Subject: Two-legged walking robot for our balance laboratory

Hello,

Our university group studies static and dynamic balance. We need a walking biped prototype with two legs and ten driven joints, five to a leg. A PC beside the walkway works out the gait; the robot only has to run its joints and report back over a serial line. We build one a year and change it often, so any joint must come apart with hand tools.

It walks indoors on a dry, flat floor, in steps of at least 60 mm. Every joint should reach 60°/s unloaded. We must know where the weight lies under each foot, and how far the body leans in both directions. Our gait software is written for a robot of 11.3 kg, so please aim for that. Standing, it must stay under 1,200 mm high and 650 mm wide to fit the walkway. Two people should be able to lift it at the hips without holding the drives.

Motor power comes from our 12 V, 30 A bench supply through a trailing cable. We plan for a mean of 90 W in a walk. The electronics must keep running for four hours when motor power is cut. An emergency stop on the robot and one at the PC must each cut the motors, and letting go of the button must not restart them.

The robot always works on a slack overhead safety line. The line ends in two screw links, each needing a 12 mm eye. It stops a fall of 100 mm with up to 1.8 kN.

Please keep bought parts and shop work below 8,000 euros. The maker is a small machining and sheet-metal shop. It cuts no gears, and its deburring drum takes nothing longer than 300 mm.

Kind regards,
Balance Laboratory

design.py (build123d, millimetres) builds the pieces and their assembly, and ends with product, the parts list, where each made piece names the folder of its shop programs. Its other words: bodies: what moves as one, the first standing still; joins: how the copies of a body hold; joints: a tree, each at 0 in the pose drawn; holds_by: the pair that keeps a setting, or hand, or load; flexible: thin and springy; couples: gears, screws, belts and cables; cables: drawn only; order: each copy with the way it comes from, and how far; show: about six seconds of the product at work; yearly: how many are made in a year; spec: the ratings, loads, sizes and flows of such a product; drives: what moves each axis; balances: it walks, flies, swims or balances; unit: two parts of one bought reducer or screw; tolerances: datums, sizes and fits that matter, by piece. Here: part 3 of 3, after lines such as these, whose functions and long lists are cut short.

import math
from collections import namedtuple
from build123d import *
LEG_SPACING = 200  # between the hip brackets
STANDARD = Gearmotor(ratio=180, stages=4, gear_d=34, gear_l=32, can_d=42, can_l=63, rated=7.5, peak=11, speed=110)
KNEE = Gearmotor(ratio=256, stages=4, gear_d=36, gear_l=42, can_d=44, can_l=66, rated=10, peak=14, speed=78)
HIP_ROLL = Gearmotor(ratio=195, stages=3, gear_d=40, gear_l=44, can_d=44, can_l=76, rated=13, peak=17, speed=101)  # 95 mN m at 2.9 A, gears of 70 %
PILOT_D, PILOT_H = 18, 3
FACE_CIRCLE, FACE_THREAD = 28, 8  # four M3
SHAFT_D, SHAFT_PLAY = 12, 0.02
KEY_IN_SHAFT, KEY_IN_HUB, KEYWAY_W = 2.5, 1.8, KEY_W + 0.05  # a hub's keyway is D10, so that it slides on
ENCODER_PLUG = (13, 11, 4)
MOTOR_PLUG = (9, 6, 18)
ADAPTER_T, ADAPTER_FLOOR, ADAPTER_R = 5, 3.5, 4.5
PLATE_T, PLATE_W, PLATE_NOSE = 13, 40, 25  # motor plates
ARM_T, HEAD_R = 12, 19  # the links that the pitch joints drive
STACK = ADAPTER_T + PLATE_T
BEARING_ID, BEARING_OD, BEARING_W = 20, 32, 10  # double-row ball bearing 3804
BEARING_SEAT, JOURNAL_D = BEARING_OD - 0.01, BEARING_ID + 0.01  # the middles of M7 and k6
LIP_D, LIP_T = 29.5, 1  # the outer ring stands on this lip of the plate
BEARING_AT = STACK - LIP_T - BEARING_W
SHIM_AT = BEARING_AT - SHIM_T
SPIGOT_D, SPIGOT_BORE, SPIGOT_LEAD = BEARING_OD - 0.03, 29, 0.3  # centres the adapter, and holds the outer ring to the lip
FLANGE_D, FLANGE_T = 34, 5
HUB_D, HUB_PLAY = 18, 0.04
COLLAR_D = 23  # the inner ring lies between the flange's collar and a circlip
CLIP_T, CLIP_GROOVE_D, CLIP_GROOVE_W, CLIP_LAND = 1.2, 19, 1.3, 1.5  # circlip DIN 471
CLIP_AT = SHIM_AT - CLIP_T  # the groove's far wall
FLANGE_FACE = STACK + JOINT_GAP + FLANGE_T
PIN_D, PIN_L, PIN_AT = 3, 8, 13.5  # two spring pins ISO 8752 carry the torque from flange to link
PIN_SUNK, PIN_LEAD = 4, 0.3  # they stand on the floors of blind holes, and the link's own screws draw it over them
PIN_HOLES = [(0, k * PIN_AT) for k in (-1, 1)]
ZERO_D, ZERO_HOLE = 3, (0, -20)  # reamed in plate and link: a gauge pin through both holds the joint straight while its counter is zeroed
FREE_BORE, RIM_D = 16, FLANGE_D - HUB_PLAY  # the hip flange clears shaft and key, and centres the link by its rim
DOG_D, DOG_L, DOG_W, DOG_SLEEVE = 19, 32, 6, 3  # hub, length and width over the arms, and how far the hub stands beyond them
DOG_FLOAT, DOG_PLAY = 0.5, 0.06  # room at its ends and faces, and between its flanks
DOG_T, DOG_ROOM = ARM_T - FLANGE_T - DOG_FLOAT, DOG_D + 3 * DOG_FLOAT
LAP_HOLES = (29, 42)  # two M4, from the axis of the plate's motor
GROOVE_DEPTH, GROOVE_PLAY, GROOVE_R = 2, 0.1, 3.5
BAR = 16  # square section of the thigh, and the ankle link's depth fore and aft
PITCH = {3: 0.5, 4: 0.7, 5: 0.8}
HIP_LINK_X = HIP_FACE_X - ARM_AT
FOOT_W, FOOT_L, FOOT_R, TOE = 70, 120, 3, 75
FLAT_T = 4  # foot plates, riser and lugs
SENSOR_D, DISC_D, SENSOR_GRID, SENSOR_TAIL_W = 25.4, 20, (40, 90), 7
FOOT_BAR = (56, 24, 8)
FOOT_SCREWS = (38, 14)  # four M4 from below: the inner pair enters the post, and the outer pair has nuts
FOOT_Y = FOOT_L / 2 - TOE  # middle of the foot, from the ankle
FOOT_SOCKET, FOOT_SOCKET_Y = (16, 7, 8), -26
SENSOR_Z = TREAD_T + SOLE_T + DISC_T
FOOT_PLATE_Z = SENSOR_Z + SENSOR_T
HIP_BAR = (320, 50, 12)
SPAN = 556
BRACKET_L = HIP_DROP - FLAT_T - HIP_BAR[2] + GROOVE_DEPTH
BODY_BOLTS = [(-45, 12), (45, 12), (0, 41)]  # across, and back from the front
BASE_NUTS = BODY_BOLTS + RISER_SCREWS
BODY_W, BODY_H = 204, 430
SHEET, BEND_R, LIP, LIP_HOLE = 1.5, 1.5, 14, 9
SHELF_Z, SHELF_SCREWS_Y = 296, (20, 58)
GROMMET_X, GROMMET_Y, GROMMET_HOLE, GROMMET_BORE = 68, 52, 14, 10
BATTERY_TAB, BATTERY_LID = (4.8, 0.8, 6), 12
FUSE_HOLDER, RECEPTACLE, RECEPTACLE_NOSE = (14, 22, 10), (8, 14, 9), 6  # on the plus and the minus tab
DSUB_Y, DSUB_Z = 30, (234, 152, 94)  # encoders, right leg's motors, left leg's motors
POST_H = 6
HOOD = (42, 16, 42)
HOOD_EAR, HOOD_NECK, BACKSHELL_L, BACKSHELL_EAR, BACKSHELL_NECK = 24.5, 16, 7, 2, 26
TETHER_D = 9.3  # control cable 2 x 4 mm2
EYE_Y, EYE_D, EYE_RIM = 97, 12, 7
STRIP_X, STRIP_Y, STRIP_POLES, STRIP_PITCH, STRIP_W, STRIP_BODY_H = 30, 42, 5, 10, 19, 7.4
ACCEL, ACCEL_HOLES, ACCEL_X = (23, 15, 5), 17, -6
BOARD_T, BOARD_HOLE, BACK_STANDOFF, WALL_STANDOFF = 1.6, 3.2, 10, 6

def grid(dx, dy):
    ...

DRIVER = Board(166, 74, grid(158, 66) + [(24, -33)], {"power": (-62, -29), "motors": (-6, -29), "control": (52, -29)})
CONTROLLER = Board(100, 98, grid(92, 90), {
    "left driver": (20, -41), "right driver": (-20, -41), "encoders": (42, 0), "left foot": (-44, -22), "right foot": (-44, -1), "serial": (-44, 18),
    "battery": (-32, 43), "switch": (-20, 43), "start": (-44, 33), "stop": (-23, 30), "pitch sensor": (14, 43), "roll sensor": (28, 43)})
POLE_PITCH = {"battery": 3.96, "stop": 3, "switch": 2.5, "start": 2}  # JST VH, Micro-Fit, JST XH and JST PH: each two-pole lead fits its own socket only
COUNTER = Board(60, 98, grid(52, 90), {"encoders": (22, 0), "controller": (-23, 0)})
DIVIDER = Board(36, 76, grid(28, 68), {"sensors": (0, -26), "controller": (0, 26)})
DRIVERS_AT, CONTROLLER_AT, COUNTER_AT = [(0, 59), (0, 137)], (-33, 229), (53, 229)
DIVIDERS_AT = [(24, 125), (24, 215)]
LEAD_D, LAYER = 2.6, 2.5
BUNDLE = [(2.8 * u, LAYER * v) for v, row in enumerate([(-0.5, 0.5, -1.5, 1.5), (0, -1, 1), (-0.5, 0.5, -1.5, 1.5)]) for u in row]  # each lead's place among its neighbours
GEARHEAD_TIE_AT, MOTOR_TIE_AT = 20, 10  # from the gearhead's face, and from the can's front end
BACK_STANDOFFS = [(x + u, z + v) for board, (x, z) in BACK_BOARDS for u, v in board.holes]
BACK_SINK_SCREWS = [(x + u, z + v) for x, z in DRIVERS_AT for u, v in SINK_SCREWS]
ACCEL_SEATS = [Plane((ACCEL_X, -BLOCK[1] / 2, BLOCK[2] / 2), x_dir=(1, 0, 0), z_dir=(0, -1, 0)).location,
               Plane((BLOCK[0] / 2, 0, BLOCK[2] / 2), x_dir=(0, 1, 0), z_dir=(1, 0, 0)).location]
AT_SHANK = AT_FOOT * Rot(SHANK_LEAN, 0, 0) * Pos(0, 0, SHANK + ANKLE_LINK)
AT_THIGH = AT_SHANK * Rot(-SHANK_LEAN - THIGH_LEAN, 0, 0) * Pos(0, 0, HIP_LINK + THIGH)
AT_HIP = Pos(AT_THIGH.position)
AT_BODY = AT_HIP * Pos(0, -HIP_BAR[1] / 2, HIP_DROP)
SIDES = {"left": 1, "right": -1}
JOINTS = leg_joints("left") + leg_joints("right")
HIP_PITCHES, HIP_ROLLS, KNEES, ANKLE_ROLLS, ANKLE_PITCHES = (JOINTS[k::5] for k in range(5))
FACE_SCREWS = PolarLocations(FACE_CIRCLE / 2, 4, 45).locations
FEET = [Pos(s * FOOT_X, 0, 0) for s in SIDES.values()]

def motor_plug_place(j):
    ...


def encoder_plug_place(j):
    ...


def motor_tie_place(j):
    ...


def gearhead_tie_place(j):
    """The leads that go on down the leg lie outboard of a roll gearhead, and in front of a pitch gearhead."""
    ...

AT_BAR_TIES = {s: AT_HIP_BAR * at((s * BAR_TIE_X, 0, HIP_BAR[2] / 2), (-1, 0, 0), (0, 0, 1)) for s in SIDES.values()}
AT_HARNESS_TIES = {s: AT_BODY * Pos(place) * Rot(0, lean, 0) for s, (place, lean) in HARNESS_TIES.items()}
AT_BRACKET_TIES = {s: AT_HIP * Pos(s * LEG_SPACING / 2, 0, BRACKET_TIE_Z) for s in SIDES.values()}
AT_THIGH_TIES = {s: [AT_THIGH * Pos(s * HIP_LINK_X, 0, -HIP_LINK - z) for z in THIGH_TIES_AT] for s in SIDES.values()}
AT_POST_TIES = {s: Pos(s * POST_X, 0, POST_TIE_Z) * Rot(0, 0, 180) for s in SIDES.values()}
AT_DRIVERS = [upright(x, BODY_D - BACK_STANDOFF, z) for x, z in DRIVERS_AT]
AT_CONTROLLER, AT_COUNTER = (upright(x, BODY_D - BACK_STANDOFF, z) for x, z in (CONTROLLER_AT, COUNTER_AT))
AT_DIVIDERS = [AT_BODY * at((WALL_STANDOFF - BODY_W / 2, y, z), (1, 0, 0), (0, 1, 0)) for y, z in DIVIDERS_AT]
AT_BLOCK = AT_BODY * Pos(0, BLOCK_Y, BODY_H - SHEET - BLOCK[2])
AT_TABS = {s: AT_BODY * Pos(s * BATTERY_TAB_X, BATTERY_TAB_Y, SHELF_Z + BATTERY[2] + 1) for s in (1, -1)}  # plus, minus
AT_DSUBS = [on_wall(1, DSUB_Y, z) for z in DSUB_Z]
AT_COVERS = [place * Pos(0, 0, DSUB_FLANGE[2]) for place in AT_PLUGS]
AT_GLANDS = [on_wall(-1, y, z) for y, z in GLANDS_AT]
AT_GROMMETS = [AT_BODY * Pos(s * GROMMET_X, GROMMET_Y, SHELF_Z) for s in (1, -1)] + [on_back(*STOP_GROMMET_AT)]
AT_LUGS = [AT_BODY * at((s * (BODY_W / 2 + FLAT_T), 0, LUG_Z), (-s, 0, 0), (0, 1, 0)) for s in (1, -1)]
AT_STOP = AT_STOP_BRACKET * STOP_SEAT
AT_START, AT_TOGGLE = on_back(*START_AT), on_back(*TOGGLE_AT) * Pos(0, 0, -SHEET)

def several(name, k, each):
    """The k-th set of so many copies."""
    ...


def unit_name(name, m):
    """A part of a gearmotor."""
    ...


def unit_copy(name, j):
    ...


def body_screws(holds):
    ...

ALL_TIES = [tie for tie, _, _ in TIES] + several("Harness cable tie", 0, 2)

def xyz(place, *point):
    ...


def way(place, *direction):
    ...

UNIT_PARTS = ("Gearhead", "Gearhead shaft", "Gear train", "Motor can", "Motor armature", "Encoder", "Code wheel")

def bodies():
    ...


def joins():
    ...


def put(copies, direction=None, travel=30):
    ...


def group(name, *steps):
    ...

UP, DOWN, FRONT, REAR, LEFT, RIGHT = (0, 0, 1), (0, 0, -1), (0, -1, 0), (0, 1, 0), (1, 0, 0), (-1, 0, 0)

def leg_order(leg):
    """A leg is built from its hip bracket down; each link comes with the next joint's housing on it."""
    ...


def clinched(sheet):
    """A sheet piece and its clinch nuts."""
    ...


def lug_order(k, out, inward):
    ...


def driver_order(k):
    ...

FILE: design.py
def body_order():
    return [
        *clinched("Base-1"), put(several("Base nut", 0, len(BASE_NUTS)), UP, 10), put("Riser-1", DOWN, 10), put(several("Riser screw, thread lock", 0, 2), DOWN, 15),
        put(several("Terminal strip", 0, 2), UP), put(several("Strip screw", 0, 4), UP),
        group("tether wall", *clinched("Tether wall-1"), put(several("Wall standoff", 0, 8), RIGHT, 10), put(several("Divider board", 0, 2), LEFT),
              put(several("Divider screw", 0, 8), LEFT, 12), put(["Power gland-1", "Cable gland-1"], RIGHT), put(["Power gland nut-1", "Gland nut-1"], LEFT), *lug_order(1, RIGHT, LEFT)),
        put("@tether wall", RIGHT),
        group("shelf", *clinched("Shelf-1"), put(several("Grommet", 0, 2), UP, 10)), put("@shelf", LEFT), put(body_screws("shelf")[2:], RIGHT, 12),
        group("socket wall", *clinched("Socket wall-1"), put(["Signal socket-1", *several("Side socket", 0, 2)], LEFT), put(several("Jack post", 0, 6), LEFT, 15), put(several("Jack post nut", 0, 6), RIGHT, 15),
              *lug_order(0, LEFT, RIGHT)),
        put("@socket wall", LEFT), put(body_screws("shelf")[:2], LEFT, 12), put(body_screws("base"), DOWN, 12),
        put(several("Side packing", 0, 2), REAR, 80),
        group("top", *clinched("Top-1"), group("sensors", put("Sensor block-1"), put("Accelerometer-1", FRONT, 10), put("Accelerometer-2", LEFT, 10),
                                                put(several("Accelerometer screw", 0, 2), FRONT, 15), put(several("Accelerometer screw", 1, 2), LEFT, 15)),
              put("@sensors", DOWN), put(several("Block screw", 0, 2), UP, 12), put("Top packing-1", DOWN)),
        put("@top", UP, 40), put(body_screws("top"), UP, 12),
        group("back", put("Back panel-1"), put(several("Back standoff", 0, len(BACK_STANDOFFS)), REAR, 15), put(several("Stop bracket nut", 0, 2), FRONT, 8), put("Grommet-3", REAR, 10),
              driver_order(0), put("@driver 1", FRONT), driver_order(1), put("@driver 2", FRONT), put(several("Sink screw", 0, len(BACK_SINK_SCREWS)), REAR, 12),
              put(["Controller board-1", "Encoder board-1"], FRONT), put(several("Board screw", 0, len(BACK_STANDOFFS)), FRONT, 12), put("Back pad-1", FRONT, 15),
              group("stop", put("Stop bracket-1"), put(["Stop button body-1", "Stop button head-1"], UP), put("Stop button nut-1", DOWN), put("Stop button contacts-1", DOWN)),
              put("@stop", REAR), put(several("Stop bracket screw, thread lock", 0, 2), REAR, 50),
              put(["Start button body-1", "Start button head-1"], REAR), put("Start button nut-1", FRONT),
              put(["Logic switch-1", "Logic switch lever-1"], FRONT), put("Logic switch nut-1", REAR)),
        put("@back", REAR, 60), put(body_screws("back"), REAR, 12),
        put("Battery-1", FRONT, 80), {"put": ["Battery fuse-1", "Battery receptacle-1"], "path": [[0, 0, BATTERY_TAB[2] + 1], [0, -40, 0]]},
        put("Strap-1", FRONT, 10), put(body_screws("strap"), FRONT, 12)]


ORDER = [
    put("Hip bar-1"), put(several("Outrigger", 0, 2), UP, 10), put(several("Outrigger screw, thread lock", 0, 4), UP),
    *[step for leg, side in enumerate(SIDES) for step in (group(f"{side} leg", *leg_order(leg)), put(f"@{side} leg", DOWN), put(several("Bracket screw, thread lock", leg, 2), UP))],
    group("body", *body_order()), put("@body", UP), put(several("Base bolt, thread lock", 0, len(BODY_BOLTS)), DOWN),
    put(["Signal plug-1", *several("Side plug", 0, 2)], LEFT, 15), put(["Plug hood-1", "Plug hood-2", "Plug backshell-1"], LEFT, 15),
    put(several("Hood screw", 0, 4) + several("Backshell screw", 0, 2), LEFT, 50),
    {"put": ALL_TIES, "in_place": "tied"}]


# ---- Cables
GREY, ORANGE, YELLOW, BLACK, RED, BROWN = "#a9a69c plastic", "#e8761c plastic", "#e3c320 plastic", "black rubber", "#c0281e plastic", "#6b3a22 plastic"


def cable(d, finish, *through):
    return {"d": d, "finish": finish, "through": list(through)}


def in_body(*points):
    return [["torso", xyz(AT_BODY, *p)] for p in points]


def socket_on(place, board, name, along=0, leaves=False, rise=0):
    """A cable's end in a board's socket."""
    x, y = board.sockets[name]
    return ["torso", xyz(place, x + along, y + rise, BOARD_T + 0.5), way(place, 0, 0, 1 if leaves else -1)]


def under_tie(link, place, face, spot, along):
    """A lead where it passes under a tie, along its z or against it. face: how far out the bound piece ends."""
    return [link, xyz(place, spot[0], face + LEAD_D / 2 + spot[1], 0), way(place, 0, 0, along)]

def leg_way(side, lane):
    """The way of one lead down a leg: for each joint in turn, the stretch that it shares with the leads that go further, and its own turn toward that joint's motor."""
    s, (u, v) = SIDES[side], BUNDLE[lane]
    _, hip_roll, _, ankle_roll, _ = [j for j in JOINTS if j.side == s]

    def on(link, frame, *points):
        return [[link if link == "torso" else f"{side} {link}", xyz(frame, s * (x + u), y + v, z + u / 2)] for x, y, z in points]

    def beside(link, frame, *points):
        """Where the bundle lies on edge."""
        return [[f"{side} {link}", xyz(frame, s * (x + v), y + u / 2, z + u)] for x, y, z in points]

    def past(j):
        return [under_tie(j.upper, gearhead_tie_place(j), j.motor.gear_d / 2, (-s * u, v), 1)]

    thigh = [under_tie(hip_roll.lower, place, BAR / 2, (s * u, v), -1) for place in AT_THIGH_TIES[s]]
    return [([under_tie("torso", AT_BRACKET_TIES[s], PLATE_W / 2, (s * u, v), -1)], on("torso", AT_HIP, (107, 24, 14), (121, 17, 15))),
            (on("torso", AT_HIP, (108, 34, 14), (122, 52, -4)), on("hip link", AT_THIGH, (120, 44, -32), (100, 42, -48))),
            (on("hip link", AT_THIGH, (124, 74, -38)) + beside("hip link", AT_THIGH, (116, 76, -72)) + past(hip_roll) + beside("hip link", AT_THIGH, (118, 34, -79))
             + on("thigh", AT_THIGH, (139, 22, -70), (151, 12, -86), (136, 12, -106), (112, 14, -112), (HIP_LINK_X + 4, 12, -134)) + thigh
             + on("thigh", AT_THIGH, (HIP_LINK_X + 4, 16, -256), (106, 20, -274)), []),
            (on("thigh", AT_THIGH, (116, 34, -294)) + on("shank", AT_SHANK, (118, 40, -16)), on("shank", AT_SHANK, (100, 36, -34))),
            (on("shank", AT_SHANK, (116, 66, -44)) + beside("shank", AT_SHANK, (104, 70, -68)) + past(ankle_roll) + beside("shank", AT_SHANK, (106, 33, -72), (128, 18, -68))
             + on("ankle link", AT_SHANK, (126, 4, -90)), on("ankle link", AT_SHANK, (104, 0, -106)))]


def behind_bar(lane, along, sag):
    """Under both ties of the hip bar, from the left to the right (along = 1) or back, and down toward the bracket."""
    u, v = BUNDLE[lane]
    first, second = (under_tie("torso", AT_BAR_TIES[s * along], HIP_BAR[1] / 2, (along * u, v), along) for s in (1, -1))
    return [first, *sag, second, ["torso", xyz(AT_HIP, -along * (96 + 0.8 * u), 28 + v, 56 + 0.6 * u)]]


def crossing(side, kind, lane):
    """From a plug on the side wall, down behind the crossbar, to a hip. The right leg's leads sag between the hip bar's ties."""
    u, v = BUNDLE[lane - ((side, kind) == ("right", "encoder"))]  # both legs' encoder leads share one hood

    def spread(*points):
        return in_body(*[(x + u * 0.8, y + v, z + u * 0.8) for x, y, z in points])

    socket, length, *points = {("left", "encoder"): (0, HOOD[2], (170, 36, 165), (189, 38, 100)), ("right", "encoder"): (0, HOOD[2], (167, 32, 165), (183, 38, 108)),
                               ("left", "motor"): (2, HOOD[2], (186, 30, 86)), ("right", "motor"): (1, BACKSHELL_L, (148, 34, 138), (183, 42, 102))}[side, kind]
    cover = AT_COVERS[socket]
    mouth = [["torso", xyz(cover, u * 0.9, v - 2.5, z), way(cover, 0, 0, 1)] for z in (0.5, length + 3)]
    if kind == "encoder":
        mouth.append(["torso", xyz(AT_BODY, 168 + u, DSUB_Y + 2.5 - v, DSUB_Z[socket] - 14), DOWN])
    gathered = [*mouth, *spread(*points), under_tie("torso", AT_HARNESS_TIES[SIDES[side]], 0, BUNDLE[lane - 1], -1)]
    if side == "left":
        return gathered + spread((207, 50, -8), (166, 60, -22), (120, 54, -20))
    sag = {"encoder": [(58, 52, -28), (38, 34, -58), (-5, 32, -50), (-48, 50, -26)], "motor": [(56, 52, -26), (34, 26, -50), (-10, 24, -42), (-48, 51, -26)]}[kind]
    return gathered + spread((144, 60, 8)) + behind_bar(lane, 1, spread(*sag))


def leg_cables(leg, side):
    s, leads = SIDES[side], []
    for k, j in enumerate(JOINTS[5 * leg:5 * leg + 5]):
        m, lane, arch = j.motor, 9 - 2 * k, 38 if j in KNEES else 16
        plug, reader, tie = motor_plug_place(j), encoder_plug_place(j), motor_tie_place(j)

        def to_motor(n):
            stretches, spot = leg_way(side, n)[:k + 1], BUNDLE[n - lane]
            return [*[p for shared, _ in stretches for p in shared], *stretches[-1][1],
                    [j.upper, xyz(tie, spot[0], m.can_d / 2 + 4, 2 * MOTOR_TIE_AT)], under_tie(j.upper, tie, m.can_d / 2, spot, -1)]

        leads.append(cable(LEAD_D, GREY, *crossing(side, "motor", lane), *to_motor(lane), [j.upper, xyz(plug, 0, 0, MOTOR_PLUG[2]), way(plug, 0, 0, -1)]))
        leads.append(cable(LEAD_D, GREY, *crossing(side, "encoder", lane + 1), *to_motor(lane + 1),
                           [j.upper, xyz(reader, 2, arch, m.can_l - 30)], [j.upper, xyz(reader, 0, max(arch - 6, ENCODER_PLUG[1] + 12), 14)],
                           [j.upper, xyz(reader, 0, ENCODER_PLUG[1], 0), way(reader, 0, -1, 0)]))
    foot, top, ankle = FEET[leg], FOOT_PLATE_Z + FLAT_T, ANKLE_PITCHES[leg]
    out_of_body = [(-66, 20, DIVIDERS_AT[leg][1] - 40), (-62 - 3 * leg, 6, 70), (-80, -8, 30 + 3 * leg), (-106, -6, 12 + 3 * leg), (-114, 28, 9 + 3 * leg), (-116 - 3 * leg, 58, 2)]
    across = in_body((-106, 60, -14)) + behind_bar(0, -1, in_body((-48, 52, -30), (-10, 38, -44), (48, 50, -34))) if s > 0 else []
    leads.append(cable(LEAD_D, GREY, socket_on(AT_DIVIDERS[leg], DIVIDER, "sensors", leaves=True), *in_body(*out_of_body), *across, *[p for shared, _ in leg_way(side, 0) for p in shared],
                       [ankle.upper, xyz(AT_SHANK, s * 124, -24, -134)], under_tie(ankle.upper, gearhead_tie_place(ankle), ankle.motor.gear_d / 2, (0, 0), 1),
                       [ankle.upper, xyz(AT_SHANK, s * 92, -32, -150)], [ankle.lower, xyz(foot, -s * 5, -44, 70)], [ankle.lower, xyz(foot, -s * 20, -30, 62)],
                       under_tie(ankle.lower, AT_POST_TIES[s], FOOT_BAR[1] / 2, (0, 0), -1),
                       [ankle.lower, xyz(foot, 0, FOOT_SOCKET_Y, top + FOOT_SOCKET[2] - 1), DOWN]))
    for x, y in grid(*SENSOR_GRID):
        i, y = math.copysign(1, x), y + FOOT_Y
        rise = 10 if y < 0 else 14
        leads.append(cable(1.2, GREY, [f"{side} foot", xyz(foot, i * (FOOT_W / 2 + 1), y, SENSOR_Z), [i, 0, 0]],
                           [f"{side} foot", xyz(foot, i * (FOOT_W / 2 + 7), y + (6 if y < 0 else -10), top + 3)],
                           [f"{side} foot", xyz(foot, i * (FOOT_W / 2), (y + FOOT_SOCKET_Y) / 2 - (0 if y < 0 else 14), top + rise)],
                           [f"{side} foot", xyz(foot, i * FOOT_SOCKET[0] / 2, FOOT_SOCKET_Y + (-1.5 if y < 0 else 1.5), top + 4), [-i, 0, 0]]))
    return leads


def body_cables():
    def strip_pole(s, pole, leaves):
        return ["torso", xyz(AT_BODY, s * STRIP_X + pole * STRIP_PITCH, STRIP_Y - STRIP_W / 2, SHEET + 3.9), FRONT if leaves else REAR]

    def cups(k, along):
        return ["torso", xyz(AT_DSUBS[k], along, 0, -9), RIGHT]

    def through_gland(k):
        return [["torso", xyz(AT_GLANDS[k], 0, 0, z), LEFT] for z in (27, -9)]

    def through_shelf(s, u, v):
        return [["torso", xyz(AT_BODY, s * GROMMET_X + u, GROMMET_Y + v, SHELF_Z + z), DOWN] for z in (6, -8)]

    floor = lambda d, *points: [["torso", [x, y, z + d / 2]] for x, y, z in points]
    leads = [
        cable(TETHER_D, BLACK, *floor(TETHER_D, (-575, 34, 0), (-450, 40, 0), (-340, 52, 0), (-255, 92, 8), (-205, 110, 50), (-180, 110, 195), (-162, 105, 440)),
              *in_body((-166, 86, -50), (-162, 50, 8)), *through_gland(0)),
        cable(4, GREY, *floor(4, (-570, 80, 0), (-440, 112, 0), (-330, 140, 0), (-235, 160, 20), (-170, 140, 130), (-142, 110, 400)),
              *in_body((-138, 90, -40), (-144, 70, 22)), *through_gland(1), *in_body((-76, 44, 62), (-72, 44, 160), (-76, 46, 228)), socket_on(AT_CONTROLLER, CONTROLLER, "serial")),
        # The tether's two cores: plus to the strip on the robot's right, minus to the one on its left
        cable(3.4, RED, ["torso", xyz(AT_GLANDS[0], -1.8, 0, -9), LEFT], *in_body((-74, 18, 20), (-56, 20, 9)), strip_pole(-1, -2, False)),
        cable(3.4, BLACK, ["torso", xyz(AT_GLANDS[0], 1.8, 0, -9), LEFT], *in_body((-66, 10, 22), (-30, 7, 9), (2, 16, 7)), strip_pole(1, -2, False))]
    for k, driver in enumerate(AT_DRIVERS):
        z = DRIVERS_AT[k][1] + DRIVER.sockets["motors"][1]
        leads += [cable(3, RED, strip_pole(-1, -k, True), *in_body((-38 - 8 * k, 16, 14), (-58 - 3 * k, 36, z + 6)), socket_on(driver, DRIVER, "power", -3.6)),
                  cable(3, BLACK, strip_pole(1, -k, True), *in_body((14 - 8 * k, 14, 14), (-44 - 3 * k, 34, z + 4)), socket_on(driver, DRIVER, "power", 3.6))]
        for n in range(-2, 3):  # five motor pairs from each side socket
            arc = [(66, 26, 100), (26, 24, 90), (-2, 26, 58)] if k == 0 else [(68, 28, 156), (36, 26, 144), (6, 28, 128)]
            leads.append(cable(3, ORANGE, cups(2 - k, 4 * n), *in_body(*[(x - 2.2 * n, y + n % 2 * 2, h + 2.6 * n) for x, y, h in arc]), socket_on(driver, DRIVER, "motors", -7.92 * n)))
        for n in (-1, 0, 1):  # PWM and direction lines of each driver
            loop = [(-14, 34, 208), (10, 28, 196), (20, 30, 165), (44, 34, 60)] if k == 0 else [(-46, 36, 200), (-18, 24, 220), (12, 22, 190), (8, 24, 160), (42, 36, 124)]
            leads.append(cable(3.4, YELLOW, socket_on(AT_CONTROLLER, CONTROLLER, ("left driver", "right driver")[k], 4 * n, True),
                               *in_body(*[(x + 3.2 * n, y, h + 2 * n) for x, y, h in loop]), socket_on(driver, DRIVER, "control", 4 * n)))
        leads.append(cable(1.6, RED, ["torso", xyz(AT_STOP, 10 * k - 5, 14, -47), DOWN], *[["torso", xyz(AT_GROMMETS[2], 3 * k - 1.5, 0, z), FRONT] for z in (4, -6)],
                           *through_shelf(1, 3 * k - 1.5, -2), *in_body((40, 40, 268 - 3 * k), (-36, 44, 260 - 3 * k)), socket_on(AT_CONTROLLER, CONTROLLER, "stop", (k - 0.5) * POLE_PITCH["stop"])))
        leads.append(cable(3, YELLOW, socket_on(AT_DIVIDERS[k], DIVIDER, "controller", leaves=True), *in_body((-70, 30, (185, 238)[k]), (-72, 48, (204, 232)[k])),
                           socket_on(AT_CONTROLLER, CONTROLLER, ("left foot", "right foot")[k])))
        seat = AT_BLOCK * ACCEL_SEATS[k]
        leads.append(cable(2, GREY, ["torso", xyz(seat, 0, 0, ACCEL[2]), way(seat, 0, 0, 1)], *in_body(*[(6, 34, 412), (44, 36, 408)][2 * k:], (52, 42 + 10 * k, 400), (52, 44 + 4 * k, 335)),
                           *through_shelf(1, 3 * k - 1.5, 2), *in_body((40, 46, 274 - 3 * k), (4, 48, 272 - 3 * k)), socket_on(AT_CONTROLLER, CONTROLLER, ("pitch sensor", "roll sensor")[k])))
    for k, s in enumerate((-1, 1)):  # the battery's leads run down over the strap
        tab = ["torso", xyz(AT_TABS[s], 0, -RECEPTACLE_NOSE, 4.5), FRONT]
        points = [(s * 22, -4, 398), (-6, -5, 380), (-6, -5, 345), (4, -5, 285), (18, 4, 205), (0, 8, 150), (-40, 10, 146), (-74, 16, 190), (-62, 34, 250)]
        leads.append(cable(2.4, BLACK, tab, *in_body(*[(x + 1.2 * s, y, z) for x, y, z in points]), socket_on(AT_CONTROLLER, CONTROLLER, "battery", s * POLE_PITCH["battery"] / 2)))
        leads.append(cable(1.6, BLACK, ["torso", xyz(AT_TOGGLE, -4.7 * k, 0, -13.9), FRONT], *in_body((-68 - 3 * k, 46, 345)), *through_shelf(-1, 1.5 - 3 * k, -2), *in_body((-58 - 3 * k, 50, 274)),
                           socket_on(AT_CONTROLLER, CONTROLLER, "switch", s * POLE_PITCH["switch"] / 2)))
        leads.append(cable(1.4, RED, ["torso", xyz(AT_START, 2.5 * s, 0, -23), FRONT], *in_body((-68 + 5 * s, 49, 320)), *through_shelf(-1, 1.5 * s, 2), *in_body((-74 + 1.5 * s, 52, 270)),
                           socket_on(AT_CONTROLLER, CONTROLLER, "start", rise=s * POLE_PITCH["start"] / 2)))
    for n in range(-2, 2):  # encoder lines, and the counters' bus
        leads.append(cable(3, BROWN, cups(0, 4 * n + 2), *in_body((62, 28, 238 + 4 * n), (56, 42, 234 + 4 * n)), ["torso", xyz(AT_COUNTER, COUNTER.sockets["encoders"][0], 6 * n + 3, BOARD_T + 0.5), REAR]))
    return leads + [cable(4, RED, socket_on(AT_COUNTER, COUNTER, "controller", leaves=True), *in_body((20, 42, 229)), socket_on(AT_CONTROLLER, CONTROLLER, "encoders"))]


def stance(loaded, seconds, standing, free):
    """standing, free: each leg's hip pitch, hip roll, knee, ankle roll and ankle pitch. The soles stay level."""
    angles = [angle for side in SIDES for angle in (standing if side == loaded else free)]
    return {"move": {j.name: angle for j, angle in zip(JOINTS, angles)}, "seconds": seconds}


UPRIGHT = (0, 0, 0, 0, 0), (0, 0, 0, 0, 0)
ABREAST = (0, -14, 5, 19, -5), (6, 13, -6, -18, 0)
LIFTED = (2, -6, 4, 17, -6), (-4, 6, 24, -19, -19)  # the body leans out over the standing leg, which eases its hip
AHEAD = (5, -13, 9, 20, -12), (2, 14, 0, -20, 0)
BEHIND = (-11, -14, 12, 19, -6), (7, 10, -7, -15, -6)
SHOW = [stance("right", 1.2, *ABREAST), stance("right", 0.8, *LIFTED), stance("right", 0.8, *AHEAD),
        stance("left", 1.6, *BEHIND), stance("left", 0.8, *LIFTED), stance("left", 0.8, *ABREAST), stance("left", 1.2, *UPRIGHT)]


# ---- Pieces
def made(names, material, finish):
    return {name: {"folder": name.lower().replace(" ", "_"), "material": material, "finish": finish} for name in names}


def bought(name, material, finish, grams, *threads):
    return {"bought": name, "material": material, "finish": finish, "grams": grams} | ({"threads": list(threads)} if threads else {})


def thread(male, d, pitch, start, end, x=0, y=0):
    return {"male": male, "d": d, "pitch": pitch, "from": [x, y, start], "to": [x, y, end]}


def gearmotor_pieces(m, grams):
    name = f"planetary gear motor {m.can_d} mm, 12 V, 3300 rpm motor, {m.ratio}:1 gearbox, {m.rated} N m, with optical encoder 100 lines"
    face = [thread(False, 3, PITCH[3], 0, -FACE_THREAD, *xyz(place)[:2]) for place in FACE_SCREWS]
    looks = (("steel", "nickel plated"), ("hardened steel", "steel"), ("hardened steel", "steel"), ("zinc steel", "bright zinc steel"), ("electrical steel", "copper"), ("pc", "black plastic"), ("stainless steel", "stainless steel"))
    return {unit_name(part, m): bought(name, *look, g, *(face if part == "Gearhead" else ())) for part, look, g in zip(UNIT_PARTS, looks, grams)}


STANDARD_PARTS = {
    "ISO4762 M5x16": ("Outrigger screw, thread lock", "Bracket screw, thread lock", "Base bolt, thread lock"), "ISO4762 M5x8": ("Riser screw, thread lock",),
    "ISO4762 M4x18": ("Lap screw, thread lock",), "ISO4762 M3x8": ("Gearhead screw, thread lock", "Stop bracket screw, thread lock"), "ISO4762 M3x10": ("Accelerometer screw",),
    "ISO4762 M3x12": ("Adapter screw, thread lock", "Pitch flange screw, thread lock", "Strip screw"), "ISO4762 M3x20": ("Roll flange screw, thread lock",), "ISO4762 M3x30": ("Hood screw",),
    "ISO10642 M4x10": ("Lug screw, thread lock",), "ISO10642 M4x20": ("Post screw, thread lock",), "ISO10642 M4x16": ("Foot bar screw, thread lock",), "ISO7380 M3x12": ("Retainer screw",),
    "ISO7380 M3x6": ("Body screw, thread lock", "Block screw", "Board screw", "Divider screw", "Sink screw", "Bridge screw", "Backshell screw"),
    "ISO10511 M3": ("Retainer nut",), "ISO4032 M3": ("Jack post nut",), "ISO4032 M4": ("Foot bar nut", "Lug nut"), "ISO4035 M12x1.5": ("Gland nut",),
    "CLINCH M3": ("Clinch nut", "Stop bracket nut"), "CLINCH M5": ("Base nut",), "STANDOFF M3x10": ("Back standoff",), "STANDOFF M3x6": ("Wall standoff",),
    "GLAND M12": ("Cable gland",), "GLAND M16": ("Power gland",)}
BEARING = "double-row angular contact ball bearing 3804-2Z, 20 x 32 x 10, reduced clearance C2"
STOP_BUTTON = "latching emergency stop switch, red mushroom head, 22 mm hole, two NC contacts, 10 A"
START_BUTTON = "panel push button 12 mm, momentary, flush, 2 A"
TOGGLE = "miniature toggle switch, short bat, 6 mm bush, one pole, 3 A"


# ---- Tolerances of the fits. JS7 about the seat's mean size is M7 on the bearing's 32 mm, and js6 about the journal's is k6 on its 20 mm
def held(datums, *features):
    return {"general": "ISO 2768-mK", "datums": [list(point) for point in datums], "features": list(features)}


def fit(point, size, position=None):
    return {"at": list(point), "size": size} | ({"position": position} if position else {})


def level(point, within):
    return {"at": list(point), "place": within}


def flanks(width, y, z, within=0.025, x=0):
    """Both flanks of a groove or a tongue that runs along y."""
    return [level((x + k * width / 2, y, z), within) for k in (-1, 1)]


def thickness(point):
    """The far face of what lies in a groove, which leaves it 0.01 to 0.19 of play."""
    return level(point, 0.04)


def zero_hole(z):
    return fit((ZERO_D / 2, ZERO_HOLE[1], z), "H7", 0.05)


def pin_holes(z):
    return [fit((x + PIN_D / 2, y, z), "H12", 0.1) for x, y in PIN_HOLES]


def keyway_flanks(z):
    return [level((SHAFT_D / 2 + KEY_IN_HUB / 2, k * KEYWAY_W / 2, z), 0.012) for k in (-1, 1)]


def plate_fits(*more):
    seat = (BEARING_SEAT / 2, 0, PLATE_T / 2)
    return held([(PLATE_W / 2 - 2, 0, PLATE_T), seat], fit(seat, "JS7"), level(((LIP_D + BEARING_SEAT) / 4, 0, LIP_T), 0.03), zero_hole(PLATE_T / 2), *more)


def pitch_arm_fits(bore, *more):
    return held([(0, -PLATE_NOSE, ARM_T), bore], fit(bore, "H7"), level((DOG_ROOM / 2 + 2, 0, ARM_T - FLANGE_T), 0.05), thickness((0, -PLATE_NOSE, 0)), zero_hole(ARM_T / 2), *more)


def flange_fits(*more):
    journal = (JOURNAL_D / 2, 0, BEARING_AT + BEARING_W / 2)
    return held([((JOURNAL_D + COLLAR_D) / 4, 0, STACK - LIP_T), journal], fit(journal, "js6"), level(((JOURNAL_D + CLIP_GROOVE_D) / 4, 0, CLIP_AT), 0.03),
                fit((CLIP_GROOVE_D / 2, 0, CLIP_AT + CLIP_GROOVE_W / 2), "h11"), level((FLANGE_D / 2 - 2, 0, FLANGE_FACE), 0.05), *more)


SPIGOT_SKIN, DOG_FLANK_Y = (SPIGOT_D / 2, 0, ADAPTER_T + 0.5), DOG_ROOM / 2 + 2
TOLERANCES = {
    "Hip bar": held([(0, 0, 0)], *[flank for s in SIDES.values() for flank in flanks(PLATE_T + GROOVE_PLAY, 0, GROOVE_DEPTH / 2, x=s * LEG_SPACING / 2)]),
    "Foot bar": held([(0, 0, 0)], *flanks(ARM_T + GROOVE_PLAY, 0, FOOT_BAR[2] - GROOVE_DEPTH / 2, x=-FOOT_SCREWS[0] / 2)),
    "Hip bracket": plate_fits(thickness((0, BRACKET_L - 10, 0))),
    "Roll plate": plate_fits(*flanks(ARM_T + GROOVE_PLAY, LAP_HOLES[1], GROOVE_DEPTH / 2)),
    "Pitch plate": plate_fits(*flanks(BAR + GROOVE_PLAY, LAP_HOLES[1], GROOVE_DEPTH / 2)),
    "Hip link": pitch_arm_fits((FLANGE_D / 2, 0, ARM_T - FLANGE_T / 2), *flanks(DOG_W + DOG_PLAY, DOG_FLANK_Y, DOG_T / 2, 0.012)),
    **{name: pitch_arm_fits((HUB_D / 2, 0, (ARM_T - FLANGE_T) / 2), *pin_holes((ARM_T - FLANGE_T) / 2)) for name in ("Shank", "Foot post")},
    **{name: held([(HUB_D / 2 + 1, 0, BAR), (HUB_D / 2, 0, BAR / 2)], fit((HUB_D / 2, 0, BAR / 2), "H7"), thickness((HUB_D / 2 + 1, 0, 0)), zero_hole(BAR / 2), *pin_holes(BAR / 2))
       for name in ("Thigh", "Ankle link")},
    "Motor adapter": held([(PLATE_W / 2 - 2, 0, ADAPTER_T), SPIGOT_SKIN], fit(SPIGOT_SKIN, "h6"), fit((PILOT_D / 2, 0, PILOT_H), "H7", 0.02), level((SPIGOT_BORE / 2 + 0.5, 0, SHIM_AT), 0.03)),
    "Output flange": flange_fits(fit((-SHAFT_D / 2, 0, STACK), "H7", 0.02), fit(((HUB_D - HUB_PLAY) / 2, 0, FLANGE_FACE + 2), "h7", 0.03),
                                 *keyway_flanks(STACK), *pin_holes(FLANGE_FACE - PIN_SUNK / 2)),
    "Hip flange": flange_fits(fit((RIM_D / 2, 0, FLANGE_FACE - 2), "h7", 0.02)),
    "Drive dog": held([(-DOG_D / 2 + 1, 0, 0), (-SHAFT_D / 2, 0, DOG_T)], fit((-SHAFT_D / 2, 0, DOG_T), "H7"), *flanks(DOG_W, DOG_FLANK_Y, DOG_T / 2, 0.012), *keyway_flanks(DOG_T))}

product = {
    "name": "Biped walking robot prototype",
    "yearly": 1,
    "pieces": {
        **made(("Hip bar", "Outrigger", "Riser", "Hip bracket", "Hip link", "Thigh", "Shank", "Ankle link", "Roll plate", "Pitch plate", "Motor adapter", "Foot post", "Foot bar", "Foot plate", "Sensor block", "Safety lug"), "aluminium 6061-T6", "aluminium"),
        **made(("Base", "Top", "Shelf", "Socket wall", "Tether wall", "Back panel", "Strap"), "aluminium 5052-H32", "aluminium"),
        **made(("Heat sink",), "aluminium 6063-T6", "black anodised"),
        **made(("Stop bracket",), "aluminium 6063-T6", "aluminium"),
        **made(("Output flange", "Hip flange"), "aluminium 7075-T6", "aluminium"),
        **made(("Drive dog",), "steel C45", "oiled steel"),
        **made(("Sole",), "acrylic", "clear"),
        **made(("Tread", "Load disc"), "rubber", "black rubber"),
        **made(("Side packing", "Top packing", "Back pad"), "foam", "white foam"),
        **made(("Driver board", "Controller board", "Encoder board", "Divider board"), "FR4", "#1c2a22 plastic"),
        **gearmotor_pieces(STANDARD, (100, 52, 28, 182, 129, 16, 3)),
        **gearmotor_pieces(KNEE, (129, 54, 55, 206, 139, 16, 3)),
        **gearmotor_pieces(HIP_ROLL, (160, 60, 72, 240, 168, 16, 3)),
        **{name: {"bought": standard} for standard, names in STANDARD_PARTS.items() for name in names},
        "Bearing outer ring": bought(BEARING, "bearing steel", "steel", 16),
        "Bearing inner ring": bought(BEARING, "bearing steel", "steel", 8),
        "Outer shim": bought("precision shim ring 29.5 x 31.8 x 0.2, steel", "steel strip, cold rolled", "steel", 0.17),
        "Inner shim": bought("shim ring 20 x 28 x 0.2, steel, DIN 988", "steel strip, cold rolled", "steel", 0.47),
        "Circlip": bought("shaft circlip DIN 471 20 x 1.2, groove 19 x 1.3", "spring steel", "blackened spring steel", 1.3),
        "Shaft key": bought("parallel key DIN6885 A 4 x 4 x 25, steel C45", "steel C45", "bright steel", 3),
        "Flange pin": bought("slotted spring pin ISO 8752 3 x 8, heavy duty, 6.32 kN", "spring steel", "oiled spring steel", 0.26) | {"flexible": True},
        "Power gland nut": bought("lock nut for a cable gland, M16 x 1.5", "pa6", "grey plastic", 1.3, thread(False, 16, 1.5, 0, 5)),
        "Motor plug": bought("two-way polarised plug housing with latch, 6 A", "pa6", "black plastic", 1),
        "Encoder plug": bought("five-way polarised plug housing with latch, 2.54 mm", "pa6", "black plastic", 0.6),
        "Force sensor": bought("force-sensing resistor, polymer thick film, 25.4 mm", "pet", "dark grey plastic", 0.4),
        "Foot socket": bought("five-way wire connector with adhesive base", "pa6", "black plastic", 1.5),
        **{tie.rpartition("-")[0]: bought("cable tie 2.5 x 200, nylon, 80 N", "pa66", "natural white nylon", 0.5) | {"flexible": True} for tie in ALL_TIES},
        "Grommet": bought("rubber grommet for a 14 mm hole, 14 x 10, 1.5 mm panel", "rubber", "black rubber", 1.06),
        "Battery": bought("lithium iron phosphate battery 12.8 V 4.5 Ah, with protection circuit and 4.8 mm tabs, 90 x 70 x 101", "abs", "#2a2a2a plastic", 650),
        "Battery fuse": bought("in-line holder with 3 A mini blade fuse, on a 4.8 mm receptacle", "pa6", "black plastic", 4),
        "Battery receptacle": bought("insulated flag receptacle 4.8 mm", "pa6", "black plastic", 1.2),
        "Accelerometer": bought("piezoresistive accelerometer module, 2 g, 3.3 V, amplified", "ceramic", "dark grey plastic", 5),
        "Motor bridge": bought("LMD18200 H-bridge, 3 A, 6 A peak, TO-220-11", "epoxy", "black plastic", 5),
        "Terminal strip": bought("terminal strip, 5 poles, 4 mm2, 450 V, 32 A, bridged", "pa6", "white plastic", 19),
        "Side socket": bought("D-sub panel socket, shell size A, 15 poles, solder cups, 5 A", "steel", "nickel plated", 8),
        "Side plug": bought("D-sub cable plug, shell size A, 15 poles, solder cups, 5 A", "steel", "nickel plated", 4),
        "Signal socket": bought("D-sub panel socket, shell size A, high density, 26 poles, solder cups", "steel", "nickel plated", 8),
        "Signal plug": bought("D-sub cable plug, shell size A, high density, 26 poles, solder cups", "steel", "nickel plated", 4),
        "Plug hood": bought("D-sub hood, shell size A", "abs", "#9a9c98 plastic", 10),
        "Plug backshell": bought("D-sub short backshell, shell size A", "zinc", "nickel plated", 9),
        "Jack post": bought("D-sub jack post M3 x 6", "brass", "nickel plated", 1.4, thread(True, 3, PITCH[3], 0, -POST_H), thread(False, 3, PITCH[3], POST_H, 0.5)),
        "Stop button body": bought(STOP_BUTTON, "pa6", "black plastic", 14, thread(True, 22, 1.5, -13, -0.5)),
        "Stop button head": bought(STOP_BUTTON, "pa6", "red plastic", 9),
        "Stop button nut": bought(STOP_BUTTON, "pa6", "grey plastic", 4, thread(False, 22, 1.5, 0, 6)),
        "Stop button contacts": bought(STOP_BUTTON, "pa6", "grey plastic", 28),
        "Start button body": bought(START_BUTTON, "stainless steel 304", "stainless steel", 5, thread(True, 12, 0.75, 0, -12)),
        "Start button head": bought(START_BUTTON, "stainless steel 304", "stainless steel", 0.8),
        "Start button nut": bought("panel nut M12 x 0.75", "brass", "nickel plated", 1.1, thread(False, 12, 0.75, 0, 3)),
        "Logic switch": bought(TOGGLE, "brass", "nickel plated", 3, thread(True, 6, 0.75, 0.5, 9)),
        "Logic switch lever": bought(TOGGLE, "brass", "chrome", 0.5),
        "Logic switch nut": bought("panel nut M6 x 0.75", "brass", "nickel plated", 0.4, thread(False, 6, 0.75, 0, 2)),
    },
    "bodies": bodies(),
    "joins": joins(),
    "joints": [
        *[{"name": j.name, "type": "hinge", "on": j.upper, "moves": j.lower, "at": xyz(j.fixed, 0, 0, BEARING_AT + BEARING_W / 2), "axis": list(j.axis), "range": list(j.range)} for j in JOINTS],
        *[{"name": f"{j.name} rotor", "type": "hinge", "on": j.upper, "moves": f"{j.name} rotor", "at": xyz(j.fixed, 0, 0, -j.motor.gear_l), "axis": list(j.axis)} for j in JOINTS],
        # The button latches when it is pushed, and a twist lets it go; only its stroke is given
        {"name": "stop button", "type": "slide", "on": "torso", "moves": "stop button", "at": xyz(AT_STOP, 0, 0, 39), "axis": DOWN, "range": [0, 5], "holds_by": ["Stop button head-1", "Stop button body-1"]},
        {"name": "start button", "type": "slide", "on": "torso", "moves": "start button", "at": xyz(AT_START, 0, 0, 1.5), "axis": FRONT, "range": [0, 1.5]},
        {"name": "logic switch", "type": "hinge", "on": "torso", "moves": "switch lever", "at": xyz(AT_TOGGLE, 0, 0, 6.9), "axis": way(AT_TOGGLE, 0, 1, 0), "range": [0, 25], "holds_by": ["Logic switch lever-1", "Logic switch-1"]}],
    "couples": [{"follows": f"{j.name} rotor", "drive": j.name, "ratio": j.motor.ratio, "between": [unit_copy("Gear train", j), unit_copy("Gearhead shaft", j)], "unit": True} for j in JOINTS],
    "drives": [{"joint": j.name, "by": [unit_copy("Motor can", j), unit_copy("Motor armature", j)], "rated": j.motor.rated, "peak": j.motor.peak, "speed": j.motor.speed, "brake": False} for j in JOINTS],
    "balances": True,
    "tolerances": TOLERANCES,
    # Motor rail: 12 V, 30 A from the bench supply, which is set to 13.8 V to make up for the drop in leads and bridges. It runs by the black tether (2 x 4 mm2, 32 A)
    #   and two bridged terminal strips, one for plus and one for minus, to each driver board (15 A fuse, relay with a tungsten pre-make contact, five bridges of 3 A, 6 A peak).
    #   Each motor: its bridge, an orange pair, a side socket (left leg: the lowest; right leg: the middle one), a grey lead and the motor plug.
    #   A comparator chops each bridge at its gearhead's peak torque: 3.75 A at the hip roll, 2.65 A at the knee, 2.8 A at the others, 14.8 A for a leg.
    #   The controller reads each current too, and holds its mean to the rated 2.9, 1.9 and 2 A.
    # Logic rail: 12.8 V, 0.5 A from the battery, by a 3 A fuse on its plus tab to the controller board, through its 2 A fuse and the logic switch.
    #   The controller, encoder and divider boards each have their own regulator.
    #   Each encoder: 5 V and two channels, by a grey lead, the signal socket (the top one) and the brown wires to the encoder board.
    #   A lost encoder shows as a motor that draws current and gives no counts: after 0.1 s of that the controller lets its watchdog cut the motors.
    #   The counters are zeroed after each switch-on, one joint at a time, with the robot on its line and a gauge pin in that joint's zeroing holes.
    #   Force sensors: the foot socket and a grey lead to that foot's divider board, and a yellow lead on to the controller's converter.
    #   Accelerometers: 3.3 V and one signal each, straight to the controller. Serial line: three cores of the grey tether, to the PC.
    # Stop loop: from the logic rail through both NC contacts of the stop button (red wires), and by two more cores of the grey tether through a second stop button at the PC.
    #   It feeds a self-holding relay on the controller, and this the coils of both drivers' relays: either button or the watchdog cuts the motor rail and leaves the logic running.
    #   Only the start button (red wires) pulls it in again. The controller reads that relay and each leg's rail, and allows no start while a contact sticks.
    #   There are no brakes and no fans: the robot works on a slack overhead line, linked to both safety lugs.
    "cables": [*leg_cables(0, "left"), *leg_cables(1, "right"), *body_cables()],
    "order": ORDER,
    "show": SHOW,
    "spec": {"grams": 11300, "size": [SPAN, None, round(AT_BODY.position.Z + BODY_H)], "volts": 12, "watts": 90,  # watts: the mean draw in a walk, nearly all from the bench supply
             # The line stops a fall of 100 mm with 1.8 kN at most
             "loads": [{"on": f"Safety lug-{k + 1}", "newtons": 900, "way": list(UP), "at": xyz(place, EYE_Y, side * EYE_D / 2, FLAT_T / 2)} for k, (place, side) in enumerate(zip(AT_LUGS, (-1, 1)))]},
}
